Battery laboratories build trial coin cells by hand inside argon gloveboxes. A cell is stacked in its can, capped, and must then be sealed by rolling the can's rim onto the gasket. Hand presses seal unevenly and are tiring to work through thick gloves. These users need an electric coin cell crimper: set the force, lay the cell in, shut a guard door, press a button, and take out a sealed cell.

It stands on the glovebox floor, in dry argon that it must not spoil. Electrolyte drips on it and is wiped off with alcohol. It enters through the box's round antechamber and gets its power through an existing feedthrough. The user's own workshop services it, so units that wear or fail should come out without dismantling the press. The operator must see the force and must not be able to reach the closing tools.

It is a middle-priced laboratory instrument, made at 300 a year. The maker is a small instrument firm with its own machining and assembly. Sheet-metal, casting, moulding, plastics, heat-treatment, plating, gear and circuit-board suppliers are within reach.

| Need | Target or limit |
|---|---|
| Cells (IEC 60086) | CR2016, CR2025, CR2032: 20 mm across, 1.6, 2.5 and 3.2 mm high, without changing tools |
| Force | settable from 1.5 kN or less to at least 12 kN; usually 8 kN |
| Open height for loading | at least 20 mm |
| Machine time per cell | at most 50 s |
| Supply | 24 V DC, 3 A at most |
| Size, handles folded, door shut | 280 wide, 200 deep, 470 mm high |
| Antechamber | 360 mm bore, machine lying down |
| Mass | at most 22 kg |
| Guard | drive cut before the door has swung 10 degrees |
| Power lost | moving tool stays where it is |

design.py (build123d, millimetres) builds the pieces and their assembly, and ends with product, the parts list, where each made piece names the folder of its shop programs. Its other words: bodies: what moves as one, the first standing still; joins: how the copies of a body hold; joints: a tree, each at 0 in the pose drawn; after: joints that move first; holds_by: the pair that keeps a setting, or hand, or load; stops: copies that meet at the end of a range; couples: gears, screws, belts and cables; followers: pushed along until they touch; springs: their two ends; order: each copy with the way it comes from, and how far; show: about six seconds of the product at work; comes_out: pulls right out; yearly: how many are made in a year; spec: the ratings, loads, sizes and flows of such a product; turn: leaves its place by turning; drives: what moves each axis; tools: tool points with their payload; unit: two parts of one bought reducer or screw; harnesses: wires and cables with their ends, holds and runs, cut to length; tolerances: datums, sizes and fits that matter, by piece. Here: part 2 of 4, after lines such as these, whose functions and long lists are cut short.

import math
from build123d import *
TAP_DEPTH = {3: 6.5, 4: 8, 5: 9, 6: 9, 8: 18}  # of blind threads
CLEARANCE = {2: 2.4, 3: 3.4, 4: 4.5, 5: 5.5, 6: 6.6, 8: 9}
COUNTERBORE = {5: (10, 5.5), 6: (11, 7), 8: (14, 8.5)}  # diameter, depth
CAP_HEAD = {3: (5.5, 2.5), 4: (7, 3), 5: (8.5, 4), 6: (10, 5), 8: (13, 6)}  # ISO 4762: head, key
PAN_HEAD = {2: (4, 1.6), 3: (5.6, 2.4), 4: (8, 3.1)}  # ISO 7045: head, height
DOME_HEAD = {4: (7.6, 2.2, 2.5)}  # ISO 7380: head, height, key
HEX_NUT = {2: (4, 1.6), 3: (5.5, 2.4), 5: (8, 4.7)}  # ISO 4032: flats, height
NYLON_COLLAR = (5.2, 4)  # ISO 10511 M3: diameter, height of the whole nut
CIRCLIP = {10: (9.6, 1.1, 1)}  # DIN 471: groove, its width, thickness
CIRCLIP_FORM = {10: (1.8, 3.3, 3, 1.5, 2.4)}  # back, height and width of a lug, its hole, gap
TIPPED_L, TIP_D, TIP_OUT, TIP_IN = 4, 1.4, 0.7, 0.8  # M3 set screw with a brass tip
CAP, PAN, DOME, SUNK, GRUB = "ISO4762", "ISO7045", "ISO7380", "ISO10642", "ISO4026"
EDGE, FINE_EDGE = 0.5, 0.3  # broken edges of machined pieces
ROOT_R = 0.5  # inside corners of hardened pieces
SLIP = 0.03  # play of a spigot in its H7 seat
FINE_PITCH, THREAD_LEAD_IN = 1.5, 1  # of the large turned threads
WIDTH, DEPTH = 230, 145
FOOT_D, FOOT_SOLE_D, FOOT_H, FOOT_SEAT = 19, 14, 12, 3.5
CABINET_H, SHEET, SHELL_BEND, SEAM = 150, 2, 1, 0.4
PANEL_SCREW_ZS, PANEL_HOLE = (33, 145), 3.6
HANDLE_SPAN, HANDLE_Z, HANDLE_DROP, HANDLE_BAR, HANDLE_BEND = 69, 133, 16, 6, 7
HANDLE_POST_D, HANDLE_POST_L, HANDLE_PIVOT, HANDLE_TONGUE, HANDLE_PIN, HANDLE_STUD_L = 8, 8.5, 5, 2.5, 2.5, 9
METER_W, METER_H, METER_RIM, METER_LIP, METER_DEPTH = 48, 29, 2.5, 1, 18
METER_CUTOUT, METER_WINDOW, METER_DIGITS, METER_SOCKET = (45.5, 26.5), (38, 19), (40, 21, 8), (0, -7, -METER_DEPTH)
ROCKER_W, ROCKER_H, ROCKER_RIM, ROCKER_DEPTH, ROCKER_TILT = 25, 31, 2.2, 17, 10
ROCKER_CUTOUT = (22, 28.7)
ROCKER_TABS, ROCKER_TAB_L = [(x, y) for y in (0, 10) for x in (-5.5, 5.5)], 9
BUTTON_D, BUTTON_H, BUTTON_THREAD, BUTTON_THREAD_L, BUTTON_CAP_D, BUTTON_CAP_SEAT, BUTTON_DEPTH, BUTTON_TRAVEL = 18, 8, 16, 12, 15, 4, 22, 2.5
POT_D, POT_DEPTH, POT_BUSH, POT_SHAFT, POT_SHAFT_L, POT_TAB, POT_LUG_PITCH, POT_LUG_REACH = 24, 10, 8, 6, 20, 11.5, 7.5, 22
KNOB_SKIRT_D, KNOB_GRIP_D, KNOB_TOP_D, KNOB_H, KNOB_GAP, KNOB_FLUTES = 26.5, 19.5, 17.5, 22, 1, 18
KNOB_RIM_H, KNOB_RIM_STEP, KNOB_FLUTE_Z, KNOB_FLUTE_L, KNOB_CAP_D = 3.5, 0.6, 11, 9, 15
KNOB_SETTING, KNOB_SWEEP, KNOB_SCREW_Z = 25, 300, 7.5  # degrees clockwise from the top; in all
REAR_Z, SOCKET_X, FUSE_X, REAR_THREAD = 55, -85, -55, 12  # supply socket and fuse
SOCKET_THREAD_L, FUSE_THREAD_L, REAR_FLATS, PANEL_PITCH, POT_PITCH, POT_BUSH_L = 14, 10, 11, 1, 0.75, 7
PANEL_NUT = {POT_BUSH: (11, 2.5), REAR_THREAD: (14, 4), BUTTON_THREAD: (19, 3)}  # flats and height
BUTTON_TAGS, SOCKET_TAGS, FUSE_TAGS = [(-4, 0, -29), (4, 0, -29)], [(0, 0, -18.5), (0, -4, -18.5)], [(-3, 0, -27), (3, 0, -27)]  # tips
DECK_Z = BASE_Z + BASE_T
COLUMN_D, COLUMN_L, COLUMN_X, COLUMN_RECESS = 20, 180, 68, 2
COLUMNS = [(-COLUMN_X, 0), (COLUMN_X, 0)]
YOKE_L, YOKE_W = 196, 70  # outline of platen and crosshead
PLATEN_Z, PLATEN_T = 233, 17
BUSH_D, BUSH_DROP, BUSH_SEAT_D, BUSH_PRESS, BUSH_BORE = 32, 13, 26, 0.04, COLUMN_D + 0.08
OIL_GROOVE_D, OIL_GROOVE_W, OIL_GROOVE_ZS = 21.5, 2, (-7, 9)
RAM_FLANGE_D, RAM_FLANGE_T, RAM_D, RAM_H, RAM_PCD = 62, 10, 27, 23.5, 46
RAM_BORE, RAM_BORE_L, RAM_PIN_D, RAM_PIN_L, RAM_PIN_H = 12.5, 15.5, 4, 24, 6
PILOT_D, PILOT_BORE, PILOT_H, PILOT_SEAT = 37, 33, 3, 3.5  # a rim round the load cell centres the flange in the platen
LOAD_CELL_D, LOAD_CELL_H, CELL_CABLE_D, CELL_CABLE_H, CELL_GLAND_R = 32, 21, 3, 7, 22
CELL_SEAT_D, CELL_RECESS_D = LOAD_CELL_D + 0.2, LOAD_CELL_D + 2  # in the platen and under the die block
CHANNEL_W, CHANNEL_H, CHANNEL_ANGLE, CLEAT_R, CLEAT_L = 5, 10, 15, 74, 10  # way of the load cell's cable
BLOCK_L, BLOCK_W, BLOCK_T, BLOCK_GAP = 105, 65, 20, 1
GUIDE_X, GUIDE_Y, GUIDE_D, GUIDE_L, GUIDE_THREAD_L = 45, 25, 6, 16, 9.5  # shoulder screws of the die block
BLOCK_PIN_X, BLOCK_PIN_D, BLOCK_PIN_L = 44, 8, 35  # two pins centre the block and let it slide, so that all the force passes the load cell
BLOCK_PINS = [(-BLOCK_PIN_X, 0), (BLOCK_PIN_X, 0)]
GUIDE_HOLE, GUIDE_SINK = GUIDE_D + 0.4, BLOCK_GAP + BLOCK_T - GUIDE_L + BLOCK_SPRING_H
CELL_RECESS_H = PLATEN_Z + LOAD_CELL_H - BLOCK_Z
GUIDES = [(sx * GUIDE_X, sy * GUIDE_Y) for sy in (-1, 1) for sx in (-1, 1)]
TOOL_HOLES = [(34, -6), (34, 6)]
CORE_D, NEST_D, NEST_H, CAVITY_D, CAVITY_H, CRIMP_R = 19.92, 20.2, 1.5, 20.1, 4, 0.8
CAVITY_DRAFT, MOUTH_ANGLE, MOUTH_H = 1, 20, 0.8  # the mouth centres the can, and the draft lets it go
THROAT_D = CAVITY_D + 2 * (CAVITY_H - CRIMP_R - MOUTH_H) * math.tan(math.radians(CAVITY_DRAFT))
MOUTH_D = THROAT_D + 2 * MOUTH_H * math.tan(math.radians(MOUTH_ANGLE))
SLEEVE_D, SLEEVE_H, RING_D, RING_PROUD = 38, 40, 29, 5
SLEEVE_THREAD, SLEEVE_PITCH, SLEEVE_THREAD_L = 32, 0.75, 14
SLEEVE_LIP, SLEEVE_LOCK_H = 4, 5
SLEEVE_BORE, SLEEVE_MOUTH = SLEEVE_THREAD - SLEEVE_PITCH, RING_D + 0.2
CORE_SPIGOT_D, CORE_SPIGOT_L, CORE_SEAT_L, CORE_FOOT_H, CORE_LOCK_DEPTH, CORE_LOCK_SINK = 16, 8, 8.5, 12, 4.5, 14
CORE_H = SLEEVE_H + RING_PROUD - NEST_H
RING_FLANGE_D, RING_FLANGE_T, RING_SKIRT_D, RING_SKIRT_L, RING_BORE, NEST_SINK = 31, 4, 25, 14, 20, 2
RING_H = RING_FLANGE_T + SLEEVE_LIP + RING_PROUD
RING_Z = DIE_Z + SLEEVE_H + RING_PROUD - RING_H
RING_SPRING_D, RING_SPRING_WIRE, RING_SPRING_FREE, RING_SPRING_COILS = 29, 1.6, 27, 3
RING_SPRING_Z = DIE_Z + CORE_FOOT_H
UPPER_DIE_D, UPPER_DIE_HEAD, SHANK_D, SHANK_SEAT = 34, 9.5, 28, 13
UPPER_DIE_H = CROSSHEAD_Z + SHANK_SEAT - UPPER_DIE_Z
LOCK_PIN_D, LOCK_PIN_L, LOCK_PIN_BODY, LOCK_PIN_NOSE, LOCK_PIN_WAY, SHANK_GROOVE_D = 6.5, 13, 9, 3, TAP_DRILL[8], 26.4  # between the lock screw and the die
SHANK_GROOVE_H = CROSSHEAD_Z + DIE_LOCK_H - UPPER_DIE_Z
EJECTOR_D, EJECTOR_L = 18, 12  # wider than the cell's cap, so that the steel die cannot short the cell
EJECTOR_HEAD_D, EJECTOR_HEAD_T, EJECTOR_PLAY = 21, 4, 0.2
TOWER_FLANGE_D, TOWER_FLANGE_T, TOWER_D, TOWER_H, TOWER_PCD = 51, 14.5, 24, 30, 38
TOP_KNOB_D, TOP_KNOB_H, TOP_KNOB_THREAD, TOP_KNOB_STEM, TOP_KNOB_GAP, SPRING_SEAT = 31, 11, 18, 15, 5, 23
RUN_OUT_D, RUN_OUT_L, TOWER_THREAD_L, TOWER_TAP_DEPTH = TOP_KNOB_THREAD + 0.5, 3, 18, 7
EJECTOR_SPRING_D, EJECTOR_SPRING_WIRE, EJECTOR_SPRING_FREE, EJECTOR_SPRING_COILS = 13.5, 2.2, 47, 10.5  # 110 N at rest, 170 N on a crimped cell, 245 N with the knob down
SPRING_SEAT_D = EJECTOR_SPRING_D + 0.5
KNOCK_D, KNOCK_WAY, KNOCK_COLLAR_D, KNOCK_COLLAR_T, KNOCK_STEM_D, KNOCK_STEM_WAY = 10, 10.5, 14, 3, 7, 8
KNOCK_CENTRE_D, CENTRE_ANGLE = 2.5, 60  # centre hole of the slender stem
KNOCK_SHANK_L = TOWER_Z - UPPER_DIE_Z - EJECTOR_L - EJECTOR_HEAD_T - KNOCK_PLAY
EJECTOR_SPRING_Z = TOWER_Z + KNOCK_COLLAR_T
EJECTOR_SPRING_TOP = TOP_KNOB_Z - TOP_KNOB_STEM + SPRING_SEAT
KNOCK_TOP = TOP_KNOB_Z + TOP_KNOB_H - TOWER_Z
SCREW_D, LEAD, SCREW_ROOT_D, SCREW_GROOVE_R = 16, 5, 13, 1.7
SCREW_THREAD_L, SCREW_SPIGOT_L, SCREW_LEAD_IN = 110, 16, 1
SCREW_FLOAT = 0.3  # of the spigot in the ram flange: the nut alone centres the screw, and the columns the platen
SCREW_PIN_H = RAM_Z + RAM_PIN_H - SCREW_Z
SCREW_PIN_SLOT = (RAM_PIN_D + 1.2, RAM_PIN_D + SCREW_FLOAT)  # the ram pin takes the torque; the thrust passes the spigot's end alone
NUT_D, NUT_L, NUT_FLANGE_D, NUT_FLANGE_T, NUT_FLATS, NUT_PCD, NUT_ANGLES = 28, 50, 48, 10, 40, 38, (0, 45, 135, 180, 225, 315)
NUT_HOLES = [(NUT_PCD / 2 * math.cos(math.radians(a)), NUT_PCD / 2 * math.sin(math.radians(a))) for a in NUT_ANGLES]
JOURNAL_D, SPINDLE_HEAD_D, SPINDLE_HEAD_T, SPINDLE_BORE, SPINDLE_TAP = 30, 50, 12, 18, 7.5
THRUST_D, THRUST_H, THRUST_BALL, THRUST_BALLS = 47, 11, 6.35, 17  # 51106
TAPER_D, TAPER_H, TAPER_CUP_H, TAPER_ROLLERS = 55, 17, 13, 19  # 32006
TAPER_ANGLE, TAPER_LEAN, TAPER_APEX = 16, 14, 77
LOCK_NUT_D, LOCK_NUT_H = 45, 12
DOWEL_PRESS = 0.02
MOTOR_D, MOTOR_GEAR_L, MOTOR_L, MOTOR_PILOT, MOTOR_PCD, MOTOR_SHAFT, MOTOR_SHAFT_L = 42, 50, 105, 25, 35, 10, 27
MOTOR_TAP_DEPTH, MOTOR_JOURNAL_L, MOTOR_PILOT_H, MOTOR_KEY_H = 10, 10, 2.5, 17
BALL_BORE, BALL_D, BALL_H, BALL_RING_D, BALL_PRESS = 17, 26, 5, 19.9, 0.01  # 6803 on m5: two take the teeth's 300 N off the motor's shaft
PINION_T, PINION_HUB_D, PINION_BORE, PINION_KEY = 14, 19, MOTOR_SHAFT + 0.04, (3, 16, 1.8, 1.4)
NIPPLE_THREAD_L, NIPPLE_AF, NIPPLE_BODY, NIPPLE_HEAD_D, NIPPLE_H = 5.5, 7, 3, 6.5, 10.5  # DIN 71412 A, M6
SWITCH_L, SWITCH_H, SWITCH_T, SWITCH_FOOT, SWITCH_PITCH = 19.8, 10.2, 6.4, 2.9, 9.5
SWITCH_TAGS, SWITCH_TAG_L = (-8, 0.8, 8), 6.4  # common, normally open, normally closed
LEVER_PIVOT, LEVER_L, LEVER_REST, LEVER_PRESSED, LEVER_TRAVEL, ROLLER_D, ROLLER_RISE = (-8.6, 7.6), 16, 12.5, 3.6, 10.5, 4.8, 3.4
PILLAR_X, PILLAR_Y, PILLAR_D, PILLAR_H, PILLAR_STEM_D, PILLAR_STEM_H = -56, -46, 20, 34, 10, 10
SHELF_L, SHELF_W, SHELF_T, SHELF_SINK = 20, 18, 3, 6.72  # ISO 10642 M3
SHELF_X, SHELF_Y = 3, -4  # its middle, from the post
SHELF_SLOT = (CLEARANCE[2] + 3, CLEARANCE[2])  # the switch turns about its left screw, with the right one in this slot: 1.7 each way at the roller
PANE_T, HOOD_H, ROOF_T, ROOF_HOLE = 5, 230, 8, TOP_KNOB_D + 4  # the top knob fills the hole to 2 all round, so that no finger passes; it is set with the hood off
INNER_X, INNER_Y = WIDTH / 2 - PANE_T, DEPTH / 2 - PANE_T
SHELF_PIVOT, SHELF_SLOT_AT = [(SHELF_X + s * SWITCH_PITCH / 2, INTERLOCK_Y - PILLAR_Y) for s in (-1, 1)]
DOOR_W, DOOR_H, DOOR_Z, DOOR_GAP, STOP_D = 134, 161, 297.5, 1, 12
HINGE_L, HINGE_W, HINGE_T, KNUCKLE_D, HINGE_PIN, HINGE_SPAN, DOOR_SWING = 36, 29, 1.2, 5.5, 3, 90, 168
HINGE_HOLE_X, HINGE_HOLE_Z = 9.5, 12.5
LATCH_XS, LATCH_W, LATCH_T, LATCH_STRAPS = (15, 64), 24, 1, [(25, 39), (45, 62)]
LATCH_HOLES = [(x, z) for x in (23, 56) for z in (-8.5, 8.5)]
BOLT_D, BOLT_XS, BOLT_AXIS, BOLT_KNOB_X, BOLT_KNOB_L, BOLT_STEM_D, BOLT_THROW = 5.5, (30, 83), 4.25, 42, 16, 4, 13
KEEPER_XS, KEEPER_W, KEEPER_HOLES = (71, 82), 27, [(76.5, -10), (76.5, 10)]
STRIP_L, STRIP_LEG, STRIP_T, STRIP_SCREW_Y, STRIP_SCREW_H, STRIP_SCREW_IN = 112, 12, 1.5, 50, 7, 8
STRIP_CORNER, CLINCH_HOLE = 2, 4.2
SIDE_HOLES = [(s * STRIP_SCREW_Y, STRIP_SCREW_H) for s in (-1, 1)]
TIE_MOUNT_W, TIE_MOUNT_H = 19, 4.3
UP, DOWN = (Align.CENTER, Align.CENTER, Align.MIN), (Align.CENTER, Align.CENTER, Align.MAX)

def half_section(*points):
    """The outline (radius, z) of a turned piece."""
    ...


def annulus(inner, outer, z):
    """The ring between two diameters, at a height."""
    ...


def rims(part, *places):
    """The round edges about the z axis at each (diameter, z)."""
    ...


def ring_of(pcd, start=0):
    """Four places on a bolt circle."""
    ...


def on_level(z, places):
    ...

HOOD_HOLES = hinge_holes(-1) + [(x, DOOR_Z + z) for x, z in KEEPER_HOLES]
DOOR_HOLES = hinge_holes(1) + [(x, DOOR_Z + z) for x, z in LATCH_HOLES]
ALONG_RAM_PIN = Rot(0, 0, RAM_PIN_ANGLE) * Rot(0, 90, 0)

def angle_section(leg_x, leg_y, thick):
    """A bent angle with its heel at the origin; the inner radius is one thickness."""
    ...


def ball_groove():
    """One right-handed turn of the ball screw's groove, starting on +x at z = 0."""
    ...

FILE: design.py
def make_platen():
    with BuildPart() as platen:
        with BuildSketch():
            SlotOverall(YOKE_L, YOKE_W)
            Circle(CELL_SEAT_D / 2, mode=Mode.SUBTRACT)
            with Locations(*COLUMNS):
                Circle(BUSH_SEAT_D / 2, mode=Mode.SUBTRACT)
        extrude(amount=PLATEN_T)
        Hole(PILOT_D / 2, PILOT_SEAT)
        chamfer(platen.edges().group_by(Axis.Z)[0] + platen.edges().group_by(Axis.Z)[-1], EDGE)
        with Locations(*ring_of(RAM_PCD, 45), *GUIDES):
            Hole(5 / 2)
        with Locations(*BLOCK_PINS):
            Hole((BLOCK_PIN_D - DOWEL_PRESS) / 2)
        with Locations(Rot(0, 0, CHANNEL_ANGLE)):
            Box(YOKE_L / 2, CHANNEL_W, CHANNEL_H, align=(Align.MIN, Align.CENTER, Align.MIN), mode=Mode.SUBTRACT)
    return platen.part


def make_guide_bush():
    with BuildPart() as bush:
        Cylinder(BUSH_D / 2, BUSH_DROP, align=DOWN)
        Cylinder((BUSH_SEAT_D + BUSH_PRESS) / 2, PLATEN_T, align=UP)
        Hole(BUSH_BORE / 2)  # closes by some 0.03 when it is pressed in
        chamfer(bush.edges().group_by(Axis.Z)[0] + bush.edges().group_by(Axis.Z)[-1], EDGE)
        for z in OIL_GROOVE_ZS:
            extrude(annulus(COLUMN_D, OIL_GROOVE_D, z), OIL_GROOVE_W, mode=Mode.SUBTRACT)
    return bush.part


def make_cable_cleat():
    with BuildPart() as cleat:
        with BuildSketch():
            Rectangle(CHANNEL_W + 0.4, CHANNEL_H, align=(Align.CENTER, Align.MIN))
            with Locations((0, CELL_CABLE_H)):
                Circle(CELL_CABLE_D / 2, mode=Mode.SUBTRACT)
        extrude(amount=CLEAT_L)
    return cleat.part


def make_die_block():
    with BuildPart() as block:
        Box(BLOCK_L, BLOCK_W, BLOCK_T, align=UP)
        chamfer(block.edges().filter_by(Axis.Z), 1)
        with Locations((0, 0, BLOCK_T)):
            Hole(CORE_SPIGOT_D / 2, CORE_SEAT_L)
        chamfer(block.edges().group_by(Axis.Z)[0] + block.edges().group_by(Axis.Z)[-1], EDGE)
        Hole(CELL_RECESS_D / 2, CELL_RECESS_H)  # rests on the load cell's button
        with Locations(*on_level(BLOCK_T, GUIDES)):
            CounterBoreHole(GUIDE_HOLE / 2, COUNTERBORE[6][0] / 2, GUIDE_SINK)
        with Locations(*BLOCK_PINS):
            Hole((BLOCK_PIN_D + SLIP) / 2)
        with Locations(*on_level(BLOCK_T, TOOL_HOLES)):
            Hole(5 / 2, TAP_DEPTH[5])  # M5, for the clamp of other dies
        with Locations(Plane.XZ.offset(-BLOCK_W / 2)), Locations((0, BLOCK_T - CORE_LOCK_DEPTH)):
            Hole(5 / 2, BLOCK_W / 2)
            Hole(CLEARANCE[5] / 2, CORE_LOCK_SINK)
    return block.part


# ---------------------------------------------------------------- dies


def make_lower_die_core():
    with BuildPart() as core:
        Cylinder((CORE_SPIGOT_D - SLIP) / 2, CORE_SPIGOT_L, align=DOWN)
        Cylinder(SLEEVE_THREAD / 2, CORE_FOOT_H, align=UP)  # M32x0.75 for the height sleeve
        Cylinder(CORE_D / 2, CORE_H, align=UP)
        chamfer(rims(core, (SLEEVE_THREAD, 0), (SLEEVE_THREAD, CORE_FOOT_H), (CORE_SPIGOT_D, -CORE_SPIGOT_L)), EDGE)
        chamfer(rims(core, (CORE_D, CORE_H)), FINE_EDGE)
        fillet(rims(core, (CORE_D, CORE_FOOT_H), (CORE_SPIGOT_D, 0)), ROOT_R)
    return core.part


def make_height_sleeve():
    with BuildPart() as sleeve:
        Cylinder(SLEEVE_D / 2, SLEEVE_H, align=UP)
        chamfer(sleeve.edges().filter_by(GeomType.CIRCLE), EDGE)
        Hole(SLEEVE_MOUTH / 2)
        Hole(SLEEVE_BORE / 2, SLEEVE_H - SLEEVE_LIP)
        Hole(SLEEVE_THREAD / 2, SLEEVE_THREAD_L)
        chamfer(rims(sleeve, (SLEEVE_MOUTH, SLEEVE_H), (SLEEVE_MOUTH, SLEEVE_H - SLEEVE_LIP)), FINE_EDGE)
        fillet(rims(sleeve, (SLEEVE_BORE, SLEEVE_H - SLEEVE_LIP)), ROOT_R)
        with BuildSketch(Plane.XZ):
            with Locations((0, SLEEVE_LOCK_H)):
                Circle(3 / 2)
        extrude(amount=-SLEEVE_D / 2, mode=Mode.SUBTRACT)
    return sleeve.part


def make_die_ring():
    with BuildPart() as ring:
        Cylinder(RING_FLANGE_D / 2, RING_FLANGE_T, align=UP)
        Cylinder(RING_D / 2, RING_H, align=UP)
        Cylinder(RING_SKIRT_D / 2, RING_SKIRT_L, align=DOWN)  # the long guide keeps it from cocking under one finger
        with Locations((0, 0, RING_H)):
            CounterBoreHole(RING_BORE / 2, NEST_D / 2, NEST_SINK)
        chamfer(rims(ring, (NEST_D, RING_H), (RING_D, RING_H), (RING_FLANGE_D, 0), (RING_FLANGE_D, RING_FLANGE_T)), FINE_EDGE)
        chamfer(ring.edges().group_by(Axis.Z)[0], FINE_EDGE)
        fillet(rims(ring, (RING_D, RING_FLANGE_T), (RING_SKIRT_D, 0)), ROOT_R)
    return ring.part


def make_upper_die():
    with BuildPart() as die:
        Cylinder(UPPER_DIE_D / 2, UPPER_DIE_HEAD, align=UP)
        Cylinder((SHANK_D - SLIP) / 2, UPPER_DIE_H, align=UP)
        with Locations((0, 0, UPPER_DIE_H)):
            CounterBoreHole(EJECTOR_D / 2, EJECTOR_HEAD_D / 2, UPPER_DIE_H - EJECTOR_L)
        with BuildSketch(Plane.XZ):
            with BuildLine():
                wall, roof = (CAVITY_D / 2, CAVITY_H - CRIMP_R), (CAVITY_D / 2 - CRIMP_R, CAVITY_H)
                Polyline(roof, (0, CAVITY_H), (0, 0), (MOUTH_D / 2, 0), (THROAT_D / 2, MOUTH_H), wall)
                RadiusArc(wall, roof, -CRIMP_R)  # the shoulder that rolls the can's rim
            make_face()
        revolve(mode=Mode.SUBTRACT)
        fillet(rims(die, (SHANK_D, UPPER_DIE_HEAD), (EJECTOR_HEAD_D, EJECTOR_L)), ROOT_R)
        chamfer(rims(die, (UPPER_DIE_D, 0), (UPPER_DIE_D, UPPER_DIE_HEAD), (SHANK_D, UPPER_DIE_H)), EDGE)
        chamfer(rims(die, (EJECTOR_HEAD_D, UPPER_DIE_H), (EJECTOR_D, EJECTOR_L)), FINE_EDGE)
        with Locations((0, 0, SHANK_GROOVE_H)):
            Torus(SHANK_GROOVE_D / 2 + LOCK_PIN_NOSE, LOCK_PIN_NOSE, mode=Mode.SUBTRACT)  # takes the lock pin's nose
    return die.part


def make_die_lock_pin():
    with BuildPart() as pin:
        with BuildSketch(Plane.XZ):
            with BuildLine():
                equator = (LOCK_PIN_NOSE, LOCK_PIN_L - LOCK_PIN_NOSE)
                Polyline((0, LOCK_PIN_L), (0, 0), (LOCK_PIN_D / 2, 0), (LOCK_PIN_D / 2, LOCK_PIN_BODY), equator)
                RadiusArc(equator, (0, LOCK_PIN_L), -LOCK_PIN_NOSE)
            make_face()
        revolve()
        chamfer(rims(pin, (LOCK_PIN_D, 0)), FINE_EDGE)
    return pin.part


def make_ejector():
    with BuildPart() as ejector:
        with Locations((0, 0, EJECTOR_L)):
            Cylinder(EJECTOR_HEAD_D / 2 - EJECTOR_PLAY, EJECTOR_HEAD_T, align=UP)
        chamfer(ejector.edges().filter_by(GeomType.CIRCLE), FINE_EDGE)
        Cylinder((EJECTOR_D - EJECTOR_PLAY) / 2, EJECTOR_L, align=UP)
        chamfer(ejector.edges().group_by(Axis.Z)[0], EDGE)
    return ejector.part


def make_knockout_pin():
    with BuildPart() as pin:
        Cylinder(KNOCK_COLLAR_D / 2, KNOCK_COLLAR_T, align=UP)
        chamfer(pin.edges().filter_by(GeomType.CIRCLE), FINE_EDGE)
        Cylinder(KNOCK_D / 2, KNOCK_SHANK_L, align=DOWN)
        Cylinder(KNOCK_STEM_D / 2, KNOCK_TOP, align=UP)  # guides the spring
        chamfer(pin.edges().group_by(Axis.Z)[0] + pin.edges().group_by(Axis.Z)[-1], EDGE)
        with Locations((0, 0, KNOCK_TOP)):
            Cone(0, KNOCK_CENTRE_D / 2, KNOCK_CENTRE_D / 2 / math.tan(math.radians(CENTRE_ANGLE / 2)), align=DOWN, mode=Mode.SUBTRACT)
    return pin.part


def make_ejector_housing():
    with BuildPart() as tower:
        Cylinder(TOWER_FLANGE_D / 2, TOWER_FLANGE_T, align=UP)
        Cylinder(TOWER_D / 2, TOWER_H, align=UP)
        chamfer(rims(tower, (TOWER_FLANGE_D, TOWER_FLANGE_T), (TOWER_D, TOWER_H)), EDGE)
        with Locations((0, 0, TOWER_H)):
            CounterBoreHole((TOP_KNOB_THREAD - FINE_PITCH) / 2, TOP_KNOB_THREAD / 2, TOWER_THREAD_L)
            Hole(RUN_OUT_D / 2, RUN_OUT_L)  # takes the run-out of the knob's thread
        with Locations(*ring_of(TOWER_PCD)):
            Hole(CLEARANCE[5] / 2)
    return tower.part


def make_top_knob():
    with BuildPart() as knob:
        Cylinder(TOP_KNOB_D / 2, TOP_KNOB_H, align=UP)  # knurled
        Cylinder(TOP_KNOB_THREAD / 2, TOP_KNOB_STEM, align=DOWN)
        chamfer(rims(knob, (TOP_KNOB_D, 0), (TOP_KNOB_D, TOP_KNOB_H)), EDGE)
        chamfer(rims(knob, (TOP_KNOB_THREAD, -TOP_KNOB_STEM)), THREAD_LEAD_IN)
        with Locations((0, 0, -TOP_KNOB_STEM)):
            Hole(SPRING_SEAT_D / 2, SPRING_SEAT)
        with Locations((0, 0, TOP_KNOB_H)):
            CounterSinkHole(KNOCK_STEM_WAY / 2, KNOCK_STEM_WAY / 2 + EDGE, counter_sink_angle=90)
    return knob.part


def coil_spring(outside, wire, length):
    with BuildPart() as spring:
        Cylinder(outside / 2, length, align=UP)
        Hole(outside / 2 - wire)
    return spring.part


def make_ring_spring():
    return coil_spring(RING_SPRING_D, RING_SPRING_WIRE, RING_Z - RING_SPRING_Z)


def make_ejector_spring():
    return coil_spring(EJECTOR_SPRING_D, EJECTOR_SPRING_WIRE, EJECTOR_SPRING_TOP - EJECTOR_SPRING_Z)


# ---------------------------------------------------------------- guard


def make_hood_front():
    with BuildPart() as pane:
        with BuildSketch():
            Rectangle(WIDTH, HOOD_H, align=(Align.CENTER, Align.MIN))
            with Locations((0, DOOR_Z - DECK_Z)):
                RectangleRounded(DOOR_W + 2 * DOOR_GAP, DOOR_H + 2 * DOOR_GAP, 1 + DOOR_GAP, mode=Mode.SUBTRACT)
            with Locations(*[(x, z - DECK_Z) for x, z in HOOD_HOLES]):
                Circle(PANEL_HOLE / 2, mode=Mode.SUBTRACT)
        extrude(amount=PANE_T)
    return pane.part


def make_hood_back():
    with BuildPart() as pane:
        with BuildSketch():
            Rectangle(WIDTH, HOOD_H, align=(Align.CENTER, Align.MIN))
        extrude(amount=PANE_T)
    return pane.part


def make_hood_side():
    with BuildPart() as pane:
        with BuildSketch():
            Rectangle(2 * INNER_Y, HOOD_H, align=(Align.CENTER, Align.MIN))
            with Locations(*SIDE_HOLES):
                Circle(PANEL_HOLE / 2, mode=Mode.SUBTRACT)
        extrude(amount=PANE_T)
    return pane.part


def make_hood_top():
    with BuildPart() as pane:
        Box(WIDTH, DEPTH, ROOF_T, align=UP)
        Hole(ROOF_HOLE / 2)
    return pane.part


def make_door():
    with BuildPart() as door:
        with BuildSketch():
            RectangleRounded(DOOR_W, DOOR_H, 1)
            with Locations(*[(x, z - DOOR_Z) for x, z in DOOR_HOLES]):
                Circle(PANEL_HOLE / 2, mode=Mode.SUBTRACT)
        extrude(amount=PANE_T)
    return door.part


def make_door_stop():
    with BuildPart() as stop:
        Cylinder(STOP_D / 2, PANE_T, align=UP)
    return stop.part


def make_hood_strip():
    with BuildPart() as strip:
        extrude(Plane.XZ * angle_section(STRIP_LEG, STRIP_LEG, STRIP_T), STRIP_L / 2, both=True)
        fillet(strip.edges().filter_by(Axis.X).group_by(Axis.Z)[-1], STRIP_CORNER)
        with Locations((STRIP_SCREW_IN, -STRIP_SCREW_Y), (STRIP_SCREW_IN, STRIP_SCREW_Y)):
            Hole(CLEARANCE[3] / 2)
        with Locations(Plane.YZ), Locations(*SIDE_HOLES):
            Hole(CLINCH_HOLE / 2)
    return strip.part


def make_interlock_post():
    top = PILLAR_H + PILLAR_STEM_H
    with BuildPart() as post:
        Cylinder(PILLAR_D / 2, PILLAR_H, align=UP)
        chamfer(post.edges().filter_by(GeomType.CIRCLE), EDGE)
        Cylinder(PILLAR_STEM_D / 2, top, align=UP)
        Hole(5 / 2, TAP_DEPTH[5])
        with Locations((0, 0, top)):
            Hole(3 / 2, TAP_DEPTH[3])
    return post.part


def make_interlock_shelf():
    with BuildPart() as shelf:
        with BuildSketch():
            with Locations((SHELF_X, SHELF_Y)):
                RectangleRounded(SHELF_L, SHELF_W, 1.5)
            with Locations(SHELF_SLOT_AT):
                SlotOverall(*SHELF_SLOT, rotation=90, mode=Mode.SUBTRACT)
        extrude(amount=SHELF_T)
        with Locations((0, 0, SHELF_T)):
            CounterSinkHole(CLEARANCE[3] / 2, SHELF_SINK / 2, counter_sink_angle=90)
        with Locations(SHELF_PIVOT):
            Hole(2 / 2)
    return shelf.part


# ---------------------------------------------------------------- bought units of the drive


def make_lift_screw():
    with BuildPart() as screw:
        Cylinder(SCREW_D / 2, SCREW_THREAD_L, align=UP)
        chamfer(screw.edges().filter_by(GeomType.CIRCLE), SCREW_LEAD_IN)
        Cylinder((RAM_BORE - SCREW_FLOAT) / 2, SCREW_THREAD_L + SCREW_SPIGOT_L, align=UP)
        chamfer(screw.edges().group_by(Axis.Z)[-1], EDGE)
        with BuildSketch(Plane(Pos(0, 0, SCREW_PIN_H) * ALONG_RAM_PIN)):
            SlotOverall(*SCREW_PIN_SLOT)
        extrude(amount=RAM_BORE, both=True, mode=Mode.SUBTRACT)
        groove = ball_groove()
        for turn in range(-1, int(SCREW_THREAD_L / LEAD) + 1):
            with Locations((0, 0, turn * LEAD)):
                add(groove, mode=Mode.SUBTRACT)
    return screw.part


def make_lift_nut():
    with BuildPart() as nut:
        Cylinder(NUT_FLANGE_D / 2, NUT_FLANGE_T, align=UP)
        Box(NUT_FLANGE_D, NUT_FLATS, NUT_FLANGE_T, align=UP, mode=Mode.INTERSECT)
        Cylinder((NUT_D - SLIP) / 2, NUT_L, align=UP)
        chamfer(rims(nut, (NUT_D, NUT_L)), 0.8)
        Hole(SCREW_D / 2 + 0.05)  # balls, returns and the plugged oil hole are left out
        with Locations((0, 0, 0), (0, 0, NUT_L)):
            Hole((SCREW_D + NUT_D) / 4, 1)  # the wipers' seats stay empty, so that grease gets in
        with Locations(*NUT_HOLES):
            Hole(CLEARANCE[5] / 2)
    return nut.part


def make_gear_motor():
    with BuildPart() as motor:
        Cylinder(MOTOR_D / 2, MOTOR_L, align=DOWN)
        chamfer(motor.edges().filter_by(GeomType.CIRCLE), EDGE)
        with BuildSketch(Plane.XY.offset(-11), Plane.XY.offset(-MOTOR_GEAR_L), Plane.XY.offset(12 - MOTOR_L)):
            Circle(MOTOR_D / 2)
            Circle(MOTOR_D / 2 - 0.4, mode=Mode.SUBTRACT)
        extrude(amount=0.5, mode=Mode.SUBTRACT)  # joints of front cover, ring gear, can and brush cap
        Cylinder(MOTOR_PILOT / 2, MOTOR_PILOT_H, align=UP)
        Cylinder(7, MOTOR_L + 2, align=DOWN)  # rear bearing
        with Locations(*ring_of(MOTOR_PCD, 45)):
            Hole(4 / 2, MOTOR_TAP_DEPTH)
        Hole(MOTOR_SHAFT / 2 + 0.05, MOTOR_JOURNAL_L)
    return motor.part


def make_gear_motor_shaft():
    with BuildPart() as shaft:
        with Locations((0, 0, MOTOR_SHAFT_L)):
            Cylinder((MOTOR_SHAFT - 0.02) / 2, MOTOR_SHAFT_L + MOTOR_JOURNAL_L, align=DOWN)
        chamfer(shaft.edges().group_by(Axis.Z)[-1], EDGE)
        with BuildSketch(Plane.YZ.offset(MOTOR_SHAFT / 2 - PINION_KEY[2])):
            with Locations((0, MOTOR_KEY_H)):
                SlotOverall(PINION_KEY[1], PINION_KEY[0], rotation=90)
        extrude(amount=PINION_KEY[0], mode=Mode.SUBTRACT)
    return shaft.part


def thrust_washer(bore, outside):
    with BuildPart() as washer:
        Cylinder(outside / 2, (THRUST_H - 0.55 * THRUST_BALL) / 2, align=UP)
        Hole(bore / 2)
        fillet(washer.edges().filter_by(GeomType.CIRCLE).group_by(Axis.Z)[0], 0.6)
        with Locations((0, 0, THRUST_H / 2 + 0.02 * THRUST_BALL - 0.02)):
            Torus((JOURNAL_D + THRUST_D) / 4, 0.52 * THRUST_BALL, mode=Mode.SUBTRACT)
    return washer.part


def make_thrust_bearing_housing_washer():
    return thrust_washer(JOURNAL_D + 2, THRUST_D)


def make_thrust_bearing_shaft_washer():
    return thrust_washer(JOURNAL_D, THRUST_D - 0.2)


def make_thrust_bearing_balls():
    track = (JOURNAL_D + THRUST_D) / 4
    with BuildPart() as balls:
        Cylinder(track + 0.58 * THRUST_BALL, 0.35 * THRUST_BALL)  # cage
        Hole(track - 0.58 * THRUST_BALL)
        with PolarLocations(track, THRUST_BALLS):
            Sphere(THRUST_BALL / 2)
    return balls.part


def taper_radius(angle, z):
    """Raceways and rollers of the taper bearing meet in one point of its axis."""
    return (TAPER_APEX + z) * math.tan(math.radians(angle))


def make_taper_bearing_outer_ring():
    with BuildPart() as cup:
        revolve(half_section((taper_radius(TAPER_ANGLE, 0) + 0.04, 0), (TAPER_D / 2, 0), (TAPER_D / 2, TAPER_CUP_H), (taper_radius(TAPER_ANGLE, TAPER_CUP_H) + 0.04, TAPER_CUP_H)), Axis.Z)
        fillet(rims(cup, (TAPER_D, 0)), 1)
    return cup.part


def make_taper_bearing_inner_ring():
    low, high, near, far = 2, 14, 82, 93  # the raceway's ends; the rollers' ends from the apex
    small, large = (taper_radius(2 * TAPER_LEAN - TAPER_ANGLE, z) + 0.1 for z in (low, high))
    slope = math.tan(math.radians(TAPER_ANGLE - TAPER_LEAN))
    with BuildPart() as cone:
        revolve(half_section((JOURNAL_D / 2, 0), (small + 0.7, 0), (small + 0.7, low), (small, low), (large, high), (large + 2, high), (large + 2, TAPER_H), (JOURNAL_D / 2, TAPER_H)), Axis.Z)
        with Locations(*[Rot(0, 0, 360 * k / TAPER_ROLLERS) * Pos(0, 0, -TAPER_APEX) * Rot(0, TAPER_LEAN, 0) * Pos(0, 0, near) for k in range(TAPER_ROLLERS)]):
            Cone(near * slope, far * slope, far - near, align=UP)
    return cone.part


def make_pinion_bearing_inner_ring():
    with BuildPart() as ring:
        Cylinder(BALL_RING_D / 2, BALL_H, align=UP)
        Hole(BALL_BORE / 2)
        fillet(rims(ring, (BALL_BORE, 0), (BALL_BORE, BALL_H)), FINE_EDGE)
    return ring.part


def make_pinion_bearing_outer_ring():
    with BuildPart() as ring:
        Cylinder(BALL_D / 2, BALL_H, align=UP)
        fillet(ring.edges().filter_by(GeomType.CIRCLE), FINE_EDGE)
        Hole(BALL_RING_D / 2 + 0.1)  # with balls and shields
    return ring.part


def make_bearing_lock_nut():
    with BuildPart() as nut:
        Cylinder(LOCK_NUT_D / 2, LOCK_NUT_H, align=UP)
        chamfer(nut.edges().group_by(Axis.Z)[0], 2.5)
        Hole(JOURNAL_D / 2)
        with PolarLocations(LOCK_NUT_D / 2, 3, 60):
            Box(4, 5, LOCK_NUT_H, align=UP, mode=Mode.SUBTRACT)
        with PolarLocations(LOCK_NUT_D / 2, 3), Locations(Location((0, 0, 7), (0, 90, 0))):
            CounterBoreHole(1.5, 3, 1, 2)  # locking screws
    return nut.part


def make_circlip(d):
    groove, _, thick = CIRCLIP[d]
    back, lug_h, lug_w, hole, gap = CIRCLIP_FORM[d]
    inner = groove / 2
    with BuildPart() as clip:
        with BuildSketch():
            with Locations((0, 0.2 * back)):
                Circle(inner + 0.8 * back)
            Rectangle(gap + 2 * lug_w, groove, align=(Align.CENTER, Align.MAX))
            Circle(inner + lug_h, mode=Mode.INTERSECT)
            Circle(inner, mode=Mode.SUBTRACT)
            Rectangle(gap, groove, align=(Align.CENTER, Align.MAX), mode=Mode.SUBTRACT)
            with Locations((0, -inner - lug_h / 3)), GridLocations(gap + lug_w, 0, 2, 1):
                Circle(hole / 2, mode=Mode.SUBTRACT)
        extrude(amount=thick)
    return clip.part


def make_grease_nipple():
    bead = NIPPLE_HEAD_D / 2
    with BuildPart() as nipple:
        Cylinder(6 / 2, NIPPLE_THREAD_L, align=DOWN)
        chamfer(nipple.edges().group_by(Axis.Z)[0], 0.6)
        with BuildSketch():
            RegularPolygon(NIPPLE_AF / 2, 6, major_radius=False, rotation=30)
        extrude(amount=NIPPLE_BODY)
        revolve(half_section((0, NIPPLE_BODY), (3, NIPPLE_BODY), (2.45, 4.4), (2.45, 5.8), (bead, 6.8), (bead, 7.9), (1.6, NIPPLE_H), (0, NIPPLE_H)), Axis.Z)
        with Locations((0, 0, NIPPLE_H)):
            Cylinder(1, 1, mode=Mode.SUBTRACT)
            with Locations((0, 0, -0.9)):
                Sphere(0.9)  # check ball
        with Locations((0, 0, -NIPPLE_THREAD_L)):
            Cylinder(1.25, NIPPLE_THREAD_L + NIPPLE_BODY, align=UP, mode=Mode.SUBTRACT)
    return nipple.part


def make_load_cell():
    with BuildPart() as cell:
        Cylinder(LOAD_CELL_D / 2, LOAD_CELL_H - 2, align=UP)
        Cylinder(6, LOAD_CELL_H, align=UP)  # load button
        chamfer(rims(cell, (LOAD_CELL_D, LOAD_CELL_H - 2)), 1)
        with BuildSketch(Plane.YZ):
            with Locations((0, CELL_CABLE_H)):
                Circle(CHANNEL_W / 2 - 0.2)
        extrude(amount=CELL_GLAND_R)
    return cell.part

def make_microswitch():
    with BuildPart() as switch:
        with Locations((0, SWITCH_H / 2 - SWITCH_FOOT)):
            Box(SWITCH_L, SWITCH_H, SWITCH_T)
        chamfer(switch.edges().filter_by(Axis.Z), 0.4)
        with GridLocations(SWITCH_PITCH, 0, 2, 1):
            Hole(2.35 / 2)
        with Locations(LEVER_PIVOT):
            Cylinder(0.65, 3.8, mode=Mode.SUBTRACT)
        with Locations(*[(x, -SWITCH_FOOT - SWITCH_TAG_L / 2) for x in SWITCH_TAGS]):
            Box(0.5, SWITCH_TAG_L, 3.2)
    return switch.part


def make_microswitch_lever():
    with BuildPart() as lever:
        Cylinder(0.6, 3.6)
        Box(LEVER_L, 0.3, 3.6, align=(Align.MIN, Align.CENTER, Align.CENTER))
        with Locations((LEVER_L, ROLLER_RISE / 2, 1.65), (LEVER_L, ROLLER_RISE / 2, -1.65)):
            Box(2, ROLLER_RISE + 0.3, 0.3)
        with Locations((LEVER_L, ROLLER_RISE)):
            Cylinder(ROLLER_D / 2, 3)
    return lever.part


# ---------------------------------------------------------------- bought controls; z = 0 is the panel's face


def snap_wedges(across):
    """The two catches of a snap-in case, seen from the side."""
    with BuildSketch() as wedges:
        Polygon((across / 2 - 0.5, -SHEET), (across / 2 - 0.5, -11), (across / 2 + 0.6, -SHEET - 1), (across / 2 + 0.6, -SHEET), align=None)
        mirror(about=Plane.YZ)
    return wedges.sketch


def make_meter_case():
    with BuildPart() as case:
        Box(METER_W, METER_H, METER_RIM, align=UP)
        fillet(case.edges().filter_by(Axis.Z), 0.8)
        Box(METER_CUTOUT[0] - 0.3, METER_CUTOUT[1] - 0.3, METER_DEPTH, align=DOWN)
        extrude(Plane.XZ * snap_wedges(METER_CUTOUT[0]), 4, both=True)
        with BuildSketch(Plane.XY.offset(METER_RIM)):
            Rectangle(METER_W - 2 * METER_LIP, METER_H - 2 * METER_LIP)
        with BuildSketch():
            Rectangle(*METER_WINDOW)
        loft(mode=Mode.SUBTRACT)
        Box(*METER_DIGITS, align=DOWN, mode=Mode.SUBTRACT)
        with Locations(METER_SOCKET):
            Box(10, 6, 5.5, align=UP, mode=Mode.SUBTRACT)  # three-pin socket
    return case.part


def make_meter_display():
    with BuildPart() as display:
        Box(*METER_DIGITS, align=DOWN)
        with BuildSketch():
            with GridLocations(12.7, 0, 3, 1):
                with Locations(*[(0.1 * y, y) for y in (-6.4, 0, 6.4)]):
                    SlotOverall(5.2, 1.2)
                with Locations(*[(x + 0.1 * y, y) for x in (-3.3, 3.3) for y in (-3.2, 3.2)]):
                    SlotOverall(5.4, 1.2, rotation=84)
                with Locations((5, -6.4)):
                    Circle(0.7)
        extrude(amount=-0.3, mode=Mode.SUBTRACT)
    return display.part


def make_power_switch():
    with BuildPart() as housing:
        Box(ROCKER_W, ROCKER_H, ROCKER_RIM, align=UP)
        fillet(housing.edges().filter_by(Axis.Z), 1)
        chamfer(housing.edges().group_by(Axis.Z)[-1], EDGE)
        Box(ROCKER_CUTOUT[0] - 0.3, ROCKER_CUTOUT[1] - 0.3, ROCKER_DEPTH, align=DOWN)
        extrude(Plane.YZ * snap_wedges(ROCKER_CUTOUT[1]), 5, both=True)
        Box(ROCKER_W - 4.7, ROCKER_H - 6, 14, mode=Mode.SUBTRACT)
        Cylinder(0.65, ROCKER_W - 3.8, rotation=(0, 90, 0), mode=Mode.SUBTRACT)
        with Locations(*on_level(-ROCKER_DEPTH, ROCKER_TABS)):
            Box(6.3, 0.8, ROCKER_TAB_L, align=DOWN)
    return housing.part


def make_power_rocker():
    reach = (ROCKER_H - 6.4) / 2
    with BuildPart() as rocker:
        with BuildSketch(Plane.YZ):
            Circle(reach)
            Polygon((0, 4.5), (-reach, 6.5), (-reach, -2), (reach, -2), (reach, 6.5), align=None, mode=Mode.INTERSECT)
        extrude(amount=(ROCKER_W - 5) / 2, both=True)
        Cylinder(0.6, ROCKER_W - 3.9, rotation=(0, 90, 0))
    return rocker.part


def make_start_switch():
    with BuildPart() as body:
        Cylinder(BUTTON_D / 2, BUTTON_H, align=UP)
        fillet(body.edges().group_by(Axis.Z)[-1], 0.6)
        Cylinder(BUTTON_THREAD / 2, BUTTON_THREAD_L, align=DOWN)
        Cylinder(BUTTON_THREAD / 2 - 1, BUTTON_DEPTH, align=DOWN)
        with Locations((0, 0, BUTTON_H)):
            Hole(BUTTON_CAP_D / 2 + 0.1, BUTTON_CAP_SEAT + BUTTON_TRAVEL)
        with Locations(*BUTTON_TAGS):
            Box(0.5, 2.8, 7, align=UP)
    return body.part


def make_start_button():
    with BuildPart() as cap:
        with Locations((0, 0, BUTTON_H - BUTTON_CAP_SEAT)):
            Cylinder(BUTTON_CAP_D / 2, 6, align=UP)
        fillet(cap.edges().group_by(Axis.Z)[-1], 1)
    return cap.part


def make_potentiometer():
    with BuildPart() as pot:
        with Locations((0, 0, -SHEET)):
            Cylinder(POT_D / 2, POT_DEPTH, align=DOWN)
            Cylinder(POT_BUSH / 2, POT_BUSH_L, align=UP)
            with Locations((POT_TAB, 0, 0.5)):
                Box(0.9, 2.4, 2)
            with Locations((0, -POT_D / 2, -2.6)):
                Box(3 * POT_LUG_PITCH - 1, 10, 1.4)
            with Locations((0, -POT_LUG_REACH / 2, -3.5)), GridLocations(POT_LUG_PITCH, 0, 3, 1):
                Box(2.2, POT_LUG_REACH, 0.5)
        Hole(POT_SHAFT / 2 + 0.05, 6)
    return pot.part


def make_potentiometer_shaft():
    with BuildPart() as shaft:
        with Locations((0, 0, POT_SHAFT_L - SHEET)):
            Cylinder(POT_SHAFT / 2, POT_SHAFT_L + 3.9, align=DOWN)
        chamfer(shaft.edges().group_by(Axis.Z)[-1], EDGE)
    return shaft.part


def make_force_knob():
    skirt, grip, top = KNOB_SKIRT_D / 2, KNOB_GRIP_D / 2, KNOB_TOP_D / 2
    with BuildPart() as knob:
        revolve(half_section((0, 0), (skirt, 0), (skirt, KNOB_RIM_H), (skirt - KNOB_RIM_STEP, KNOB_RIM_H), (skirt - 1.5, 9.5), (grip, 10.5), (top, KNOB_H), (0, KNOB_H)), Axis.Z)
        fillet(rims(knob, (KNOB_TOP_D, KNOB_H)), 0.8)
        with PolarLocations(grip + 0.2, KNOB_FLUTES), Locations(Location((0, 0, KNOB_FLUTE_Z), (0, -4, 0))):
            Cylinder(0.9, KNOB_FLUTE_L, align=UP, mode=Mode.SUBTRACT)
        extrude(annulus(KNOB_CAP_D, KNOB_CAP_D + 2 * SEAM, KNOB_H), -2 * SEAM, mode=Mode.SUBTRACT)  # seam of the inset cap
        with Locations((0, skirt - 1.5, 10)):
            Box(1.5, 3, 2, mode=Mode.SUBTRACT)  # pointer
        Hole(8, 4.5)  # covers the potentiometer's nut
        Hole(POT_SHAFT / 2 + 0.02, POT_SHAFT_L - SHEET)
        with BuildSketch(Plane.XZ):
            with Locations((0, KNOB_SCREW_Z)):
                Circle(3 / 2)
        extrude(amount=skirt, mode=Mode.SUBTRACT)
    return knob.part


def make_supply_socket():  # for a 5.5 x 2.5 barrel plug
    with BuildPart() as socket:
        Cylinder(REAR_THREAD / 2, SOCKET_THREAD_L, align=DOWN)
        Box(REAR_THREAD, REAR_FLATS, SOCKET_THREAD_L, align=DOWN, mode=Mode.INTERSECT)
        Cylinder(6.9, 2, align=UP)
        chamfer(socket.edges().group_by(Axis.Z)[-1], EDGE)
        Hole(6.3 / 2, 8)
        Cylinder(2.45 / 2, 9, align=DOWN)
        with Locations(*SOCKET_TAGS):
            Box(2.2, 0.4, 4.5, align=UP)
    return socket.part


def make_fuse_holder():
    with BuildPart() as holder:
        Cylinder(REAR_THREAD / 2, FUSE_THREAD_L, align=DOWN)
        Box(REAR_THREAD, REAR_FLATS, FUSE_THREAD_L, align=DOWN, mode=Mode.INTERSECT)
        Cylinder(5, 22, align=DOWN)
        Cylinder(7.5, 2.5, align=UP)
        Cylinder(6, 9, align=UP)  # screw cap over the fuse
        chamfer(holder.edges().group_by(Axis.Z)[-1], EDGE)
        with Locations((0, 0, 9)):
            Box(8, 1.2, 2, mode=Mode.SUBTRACT)
        with Locations(*FUSE_TAGS):
            Box(0.5, 3, 5, align=UP)
    return holder.part


def make_panel_nut(d):
    flats, height = PANEL_NUT[d]
    with BuildPart() as nut:
        with BuildSketch():
            RegularPolygon(flats / 2, 6, major_radius=False)
            Circle(d / 2, mode=Mode.SUBTRACT)
        extrude(amount=height)
    return nut.part


# ---------------------------------------------------------------- bought fittings


def make_rubber_foot():
    with BuildPart() as foot:
        Cone(FOOT_SOLE_D / 2, FOOT_D / 2, FOOT_H, align=UP)
        fillet(foot.edges().group_by(Axis.Z)[0], 1.2)
        Hole(4.3 / 2)
        Hole(9 / 2, FOOT_H - FOOT_SEAT)
    return foot.part


def make_tie_mount():
    with BuildPart() as mount:
        with BuildSketch():
            RectangleRounded(TIE_MOUNT_W, TIE_MOUNT_W, 1.5)
        extrude(amount=1.8)
        Box(9, 9, TIE_MOUNT_H, align=UP)
        with BuildSketch(Plane.XY.offset(1.8)):
            Rectangle(TIE_MOUNT_W, 4)
            Rectangle(4, TIE_MOUNT_W)
        extrude(amount=1.5, mode=Mode.SUBTRACT)
    return mount.part


def make_handle_post():
    with BuildPart() as post:
        Cylinder(HANDLE_POST_D / 2, HANDLE_POST_L, align=UP)
        fillet(post.edges().group_by(Axis.Z)[-1], 1)
        Cylinder(5 / 2, HANDLE_STUD_L, align=DOWN)
        with Locations((0, HANDLE_TONGUE, HANDLE_PIVOT - HANDLE_TONGUE - 0.3)):  # the slot's closed side stops the bail when it is level
            Box(HANDLE_TONGUE + 0.2, HANDLE_POST_D, HANDLE_POST_L, align=(Align.CENTER, Align.MAX, Align.MIN), mode=Mode.SUBTRACT)
        with Locations((0, 0, HANDLE_PIVOT)):
            Cylinder(HANDLE_PIN / 2, HANDLE_POST_D + 0.2, rotation=(0, 90, 0))
    return post.part


def make_handle_bail():
    half, neck = HANDLE_SPAN / 2, HANDLE_POST_D / 2 + 1.5
    with BuildPart() as bail:
        with BuildLine() as path:
            FilletPolyline((-half, -neck), (-half, -HANDLE_DROP), (half, -HANDLE_DROP), (half, -neck), radius=HANDLE_BEND)
        with BuildSketch(Plane(origin=(-half, -neck, 0), z_dir=(0, -1, 0))):
            Circle(HANDLE_BAR / 2)
        sweep(path=path.line)
        with BuildSketch(Plane.YZ.offset(-half), Plane.YZ.offset(half)):
            Circle(HANDLE_TONGUE)
            Rectangle(neck + 1, 2 * HANDLE_TONGUE, align=(Align.MAX, Align.CENTER))
            Circle(HANDLE_PIN / 2 + 0.05, mode=Mode.SUBTRACT)
        extrude(amount=HANDLE_TONGUE / 2, both=True)
    return bail.part


def make_hinge_hood_leaf():
    with BuildPart() as leaf:
        with Locations((-HINGE_W / 2, 0)):
            Box((HINGE_W - KNUCKLE_D) / 2 - 0.2, HINGE_L, HINGE_T, align=(Align.MIN, Align.CENTER, Align.MIN))
            Box(HINGE_W / 2, HINGE_L / 2, HINGE_T, align=(Align.MIN, Align.CENTER, Align.MIN))
        with Locations(Location((0, 0, KNUCKLE_D / 2), (90, 0, 0))):
            Cylinder(KNUCKLE_D / 2, HINGE_L / 2)
            Cylinder(HINGE_PIN / 2, HINGE_L)
        with Locations((-HINGE_HOLE_X, -HINGE_HOLE_Z), (-HINGE_HOLE_X, HINGE_HOLE_Z)):
            Hole(CLEARANCE[3] / 2)
    return leaf.part


def make_hinge_door_leaf():
    with BuildPart() as leaf:
        Box(HINGE_W / 2, HINGE_L, HINGE_T, align=(Align.MIN, Align.CENTER, Align.MIN))
        with Locations(Location((0, 0, KNUCKLE_D / 2), (90, 0, 0))):
            Cylinder(KNUCKLE_D / 2, HINGE_L)
            Hole(HINGE_PIN / 2 + 0.05)
        Box(KNUCKLE_D + 0.4, HINGE_L / 2 + 0.3, KNUCKLE_D, align=UP, mode=Mode.SUBTRACT)
        with Locations((HINGE_HOLE_X, -HINGE_HOLE_Z), (HINGE_HOLE_X, HINGE_HOLE_Z)):
            Hole(CLEARANCE[3] / 2)
    return leaf.part


def bolt_strap(x0, x1):
    """A hump of the pressed plate, in which the bolt runs."""
    with BuildPart() as strap:
        with BuildSketch(Plane.YZ.offset(x0)):
            Rectangle(BOLT_D + 2 * LATCH_T + 0.2, BOLT_AXIS, align=(Align.CENTER, Align.MIN))
            with Locations((0, BOLT_AXIS)):
                Circle(BOLT_D / 2 + LATCH_T + 0.1)
                Circle(BOLT_D / 2 + 0.1, mode=Mode.SUBTRACT)
        extrude(amount=x1 - x0)
    return strap.part


def make_bolt_plate():
    with BuildPart() as plate:
        with BuildSketch():
            with Locations((sum(LATCH_XS) / 2, 0)):
                RectangleRounded(LATCH_XS[1] - LATCH_XS[0], LATCH_W, 1.5)
            with Locations((LATCH_XS[0], 0)):
                Rectangle(2 * (LATCH_STRAPS[0][0] - LATCH_XS[0]), BOLT_D + 1, mode=Mode.SUBTRACT)
            with Locations(*LATCH_HOLES):
                Circle(CLEARANCE[3] / 2, mode=Mode.SUBTRACT)
        extrude(amount=LATCH_T)
        for ends in LATCH_STRAPS:
            add(bolt_strap(*ends))
        with BuildSketch(Plane.XY.offset(BOLT_AXIS)):
            with Locations((BOLT_KNOB_X - BOLT_THROW / 2, 0)):
                SlotOverall(BOLT_THROW + BOLT_STEM_D, BOLT_STEM_D + 0.2)  # the raised knob runs back here
        extrude(amount=BOLT_D, mode=Mode.SUBTRACT)
    return plate.part


def make_door_bolt():
    with BuildPart() as bolt:
        with BuildSketch(Plane.YZ.offset(BOLT_XS[0])):
            Circle(BOLT_D / 2)
        extrude(amount=BOLT_XS[1] - BOLT_XS[0])
        with Locations(Location((BOLT_KNOB_X, -BOLT_KNOB_L, 0), (-90, 0, 0))):
            Cylinder(BOLT_AXIS - LATCH_T, 6, align=UP)
            chamfer(bolt.edges().filter_by(GeomType.CIRCLE), 0.7)
            Cylinder(BOLT_STEM_D / 2, BOLT_KNOB_L, align=UP)
    return bolt.part


def make_bolt_keeper():
    with BuildPart() as keeper:
        with BuildSketch():
            with Locations((sum(KEEPER_XS) / 2, 0)):
                RectangleRounded(KEEPER_XS[1] - KEEPER_XS[0], KEEPER_W, 2.5)
            with Locations(*KEEPER_HOLES):
                Circle(CLEARANCE[3] / 2, mode=Mode.SUBTRACT)
        extrude(amount=LATCH_T)
        add(bolt_strap(*KEEPER_XS))
    return keeper.part


# ---------------------------------------------------------------- standard fasteners


def make_cap_screw(d, length):
    head, key = CAP_HEAD[d]
    with BuildPart() as screw:
        Cylinder(head / 2, d, align=UP)
        Cylinder(d / 2, length, align=DOWN)
        chamfer(rims(screw, (head, d), (d, -length)), d / 10)
        with BuildSketch(Plane.XY.offset(d)):
            RegularPolygon(key / 2, 6, major_radius=False)
        extrude(amount=-0.55 * d, mode=Mode.SUBTRACT)
    return screw.part


def make_pan_screw(d, length):
    head, height = PAN_HEAD[d]
    with BuildPart() as screw:
        Cylinder(head / 2, height, align=UP)
        fillet(screw.edges().group_by(Axis.Z)[-1], 0.6 * height)
        Cylinder(d / 2, length, align=DOWN)
        chamfer(screw.edges().group_by(Axis.Z)[0], d / 10)
        with BuildSketch(Plane.XY.offset(height)):
            Rectangle(0.85 * d, d / 5)
            Rectangle(d / 5, 0.85 * d)
        extrude(amount=-0.55 * height, mode=Mode.SUBTRACT)
    return screw.part


def make_dome_screw(d, length):
    head, height, key = DOME_HEAD[d]
    with BuildPart() as screw:
        Cylinder(head / 2, height, align=UP)
        fillet(screw.edges().group_by(Axis.Z)[-1], 0.85 * height)
        Cylinder(d / 2, length, align=DOWN)
        chamfer(screw.edges().group_by(Axis.Z)[0], d / 10)
        with BuildSketch(Plane.XY.offset(height)):
            RegularPolygon(key / 2, 6, major_radius=False)
        extrude(amount=-0.6 * height, mode=Mode.SUBTRACT)
    return screw.part


def make_countersunk_screw(d, length):
    with BuildPart() as screw:
        Cone(d / 2, 1.12 * d, 0.62 * d, align=DOWN)
        Cylinder(d / 2, length, align=DOWN)
        with BuildSketch():
            RegularPolygon(d / 3, 6, major_radius=False)
        extrude(amount=-0.45 * d, mode=Mode.SUBTRACT)
    return screw.part


def make_set_screw(d, length):
    with BuildPart() as screw:
        Cylinder(d / 2, length, align=DOWN)
        chamfer(screw.edges().group_by(Axis.Z)[0], 0.12 * d)
        with BuildSketch():
            RegularPolygon(d / 4, 6, major_radius=False)
        extrude(amount=-0.4 * length, mode=Mode.SUBTRACT)
    return screw.part


def make_sleeve_set_screw():
    with BuildPart() as screw:
        with Locations((0, 0, TIP_OUT)):
            Cylinder(3 / 2, TIPPED_L - TIP_OUT, align=UP)
            chamfer(screw.edges().filter_by(GeomType.CIRCLE), FINE_EDGE)
            Cylinder(TIP_D / 2, TIP_IN, align=UP, mode=Mode.SUBTRACT)
        with BuildSketch(Plane.XY.offset(TIPPED_L)):
            RegularPolygon(3 / 4, 6, major_radius=False)
        extrude(amount=-0.3 * TIPPED_L, mode=Mode.SUBTRACT)
    return screw.part


def make_sleeve_set_screw_tip():
    with BuildPart() as tip:
        Cylinder(TIP_D / 2, TIP_OUT + TIP_IN, align=UP)
        chamfer(tip.edges().group_by(Axis.Z)[0], 0.1)
    return tip.part


def make_screw(kind, d, length):
    return {CAP: make_cap_screw, PAN: make_pan_screw, DOME: make_dome_screw, SUNK: make_countersunk_screw, GRUB: make_set_screw}[kind](d, length)


def make_shoulder_screw():
    with BuildPart() as screw:
        Cylinder(GUIDE_D / 2, GUIDE_L, align=UP)
        Cylinder(5 / 2, GUIDE_THREAD_L, align=DOWN)
        with Locations((0, 0, GUIDE_L)):
            Cylinder(10 / 2, 4.5, align=UP)
        chamfer(screw.edges().group_by(Axis.Z)[0] + screw.edges().group_by(Axis.Z)[-1], 0.4)
        with BuildSketch(screw.faces().sort_by(Axis.Z)[-1]):
            RegularPolygon(3 / 2, 6, major_radius=False)
        extrude(amount=-2.4, mode=Mode.SUBTRACT)
    return screw.part


def make_hex_nut(d):
    flats, height = HEX_NUT[d]
    with BuildPart() as nut:
        Cylinder(0.58 * flats, height, align=UP)
        chamfer(nut.edges().filter_by(GeomType.CIRCLE), 0.07 * flats)
        with BuildSketch():
            RegularPolygon(flats / 2, 6, major_radius=False)
        extrude(amount=height, mode=Mode.INTERSECT)
        Hole(d / 2)
    return nut.part


def make_nylon_lock_nut():
    collar, height = NYLON_COLLAR
    with BuildPart() as nut:
        Cylinder(collar / 2, height, align=UP)
        fillet(nut.edges().group_by(Axis.Z)[-1], 0.4)
        add(make_hex_nut(3))
        Hole(3 / 2)
    return nut.part
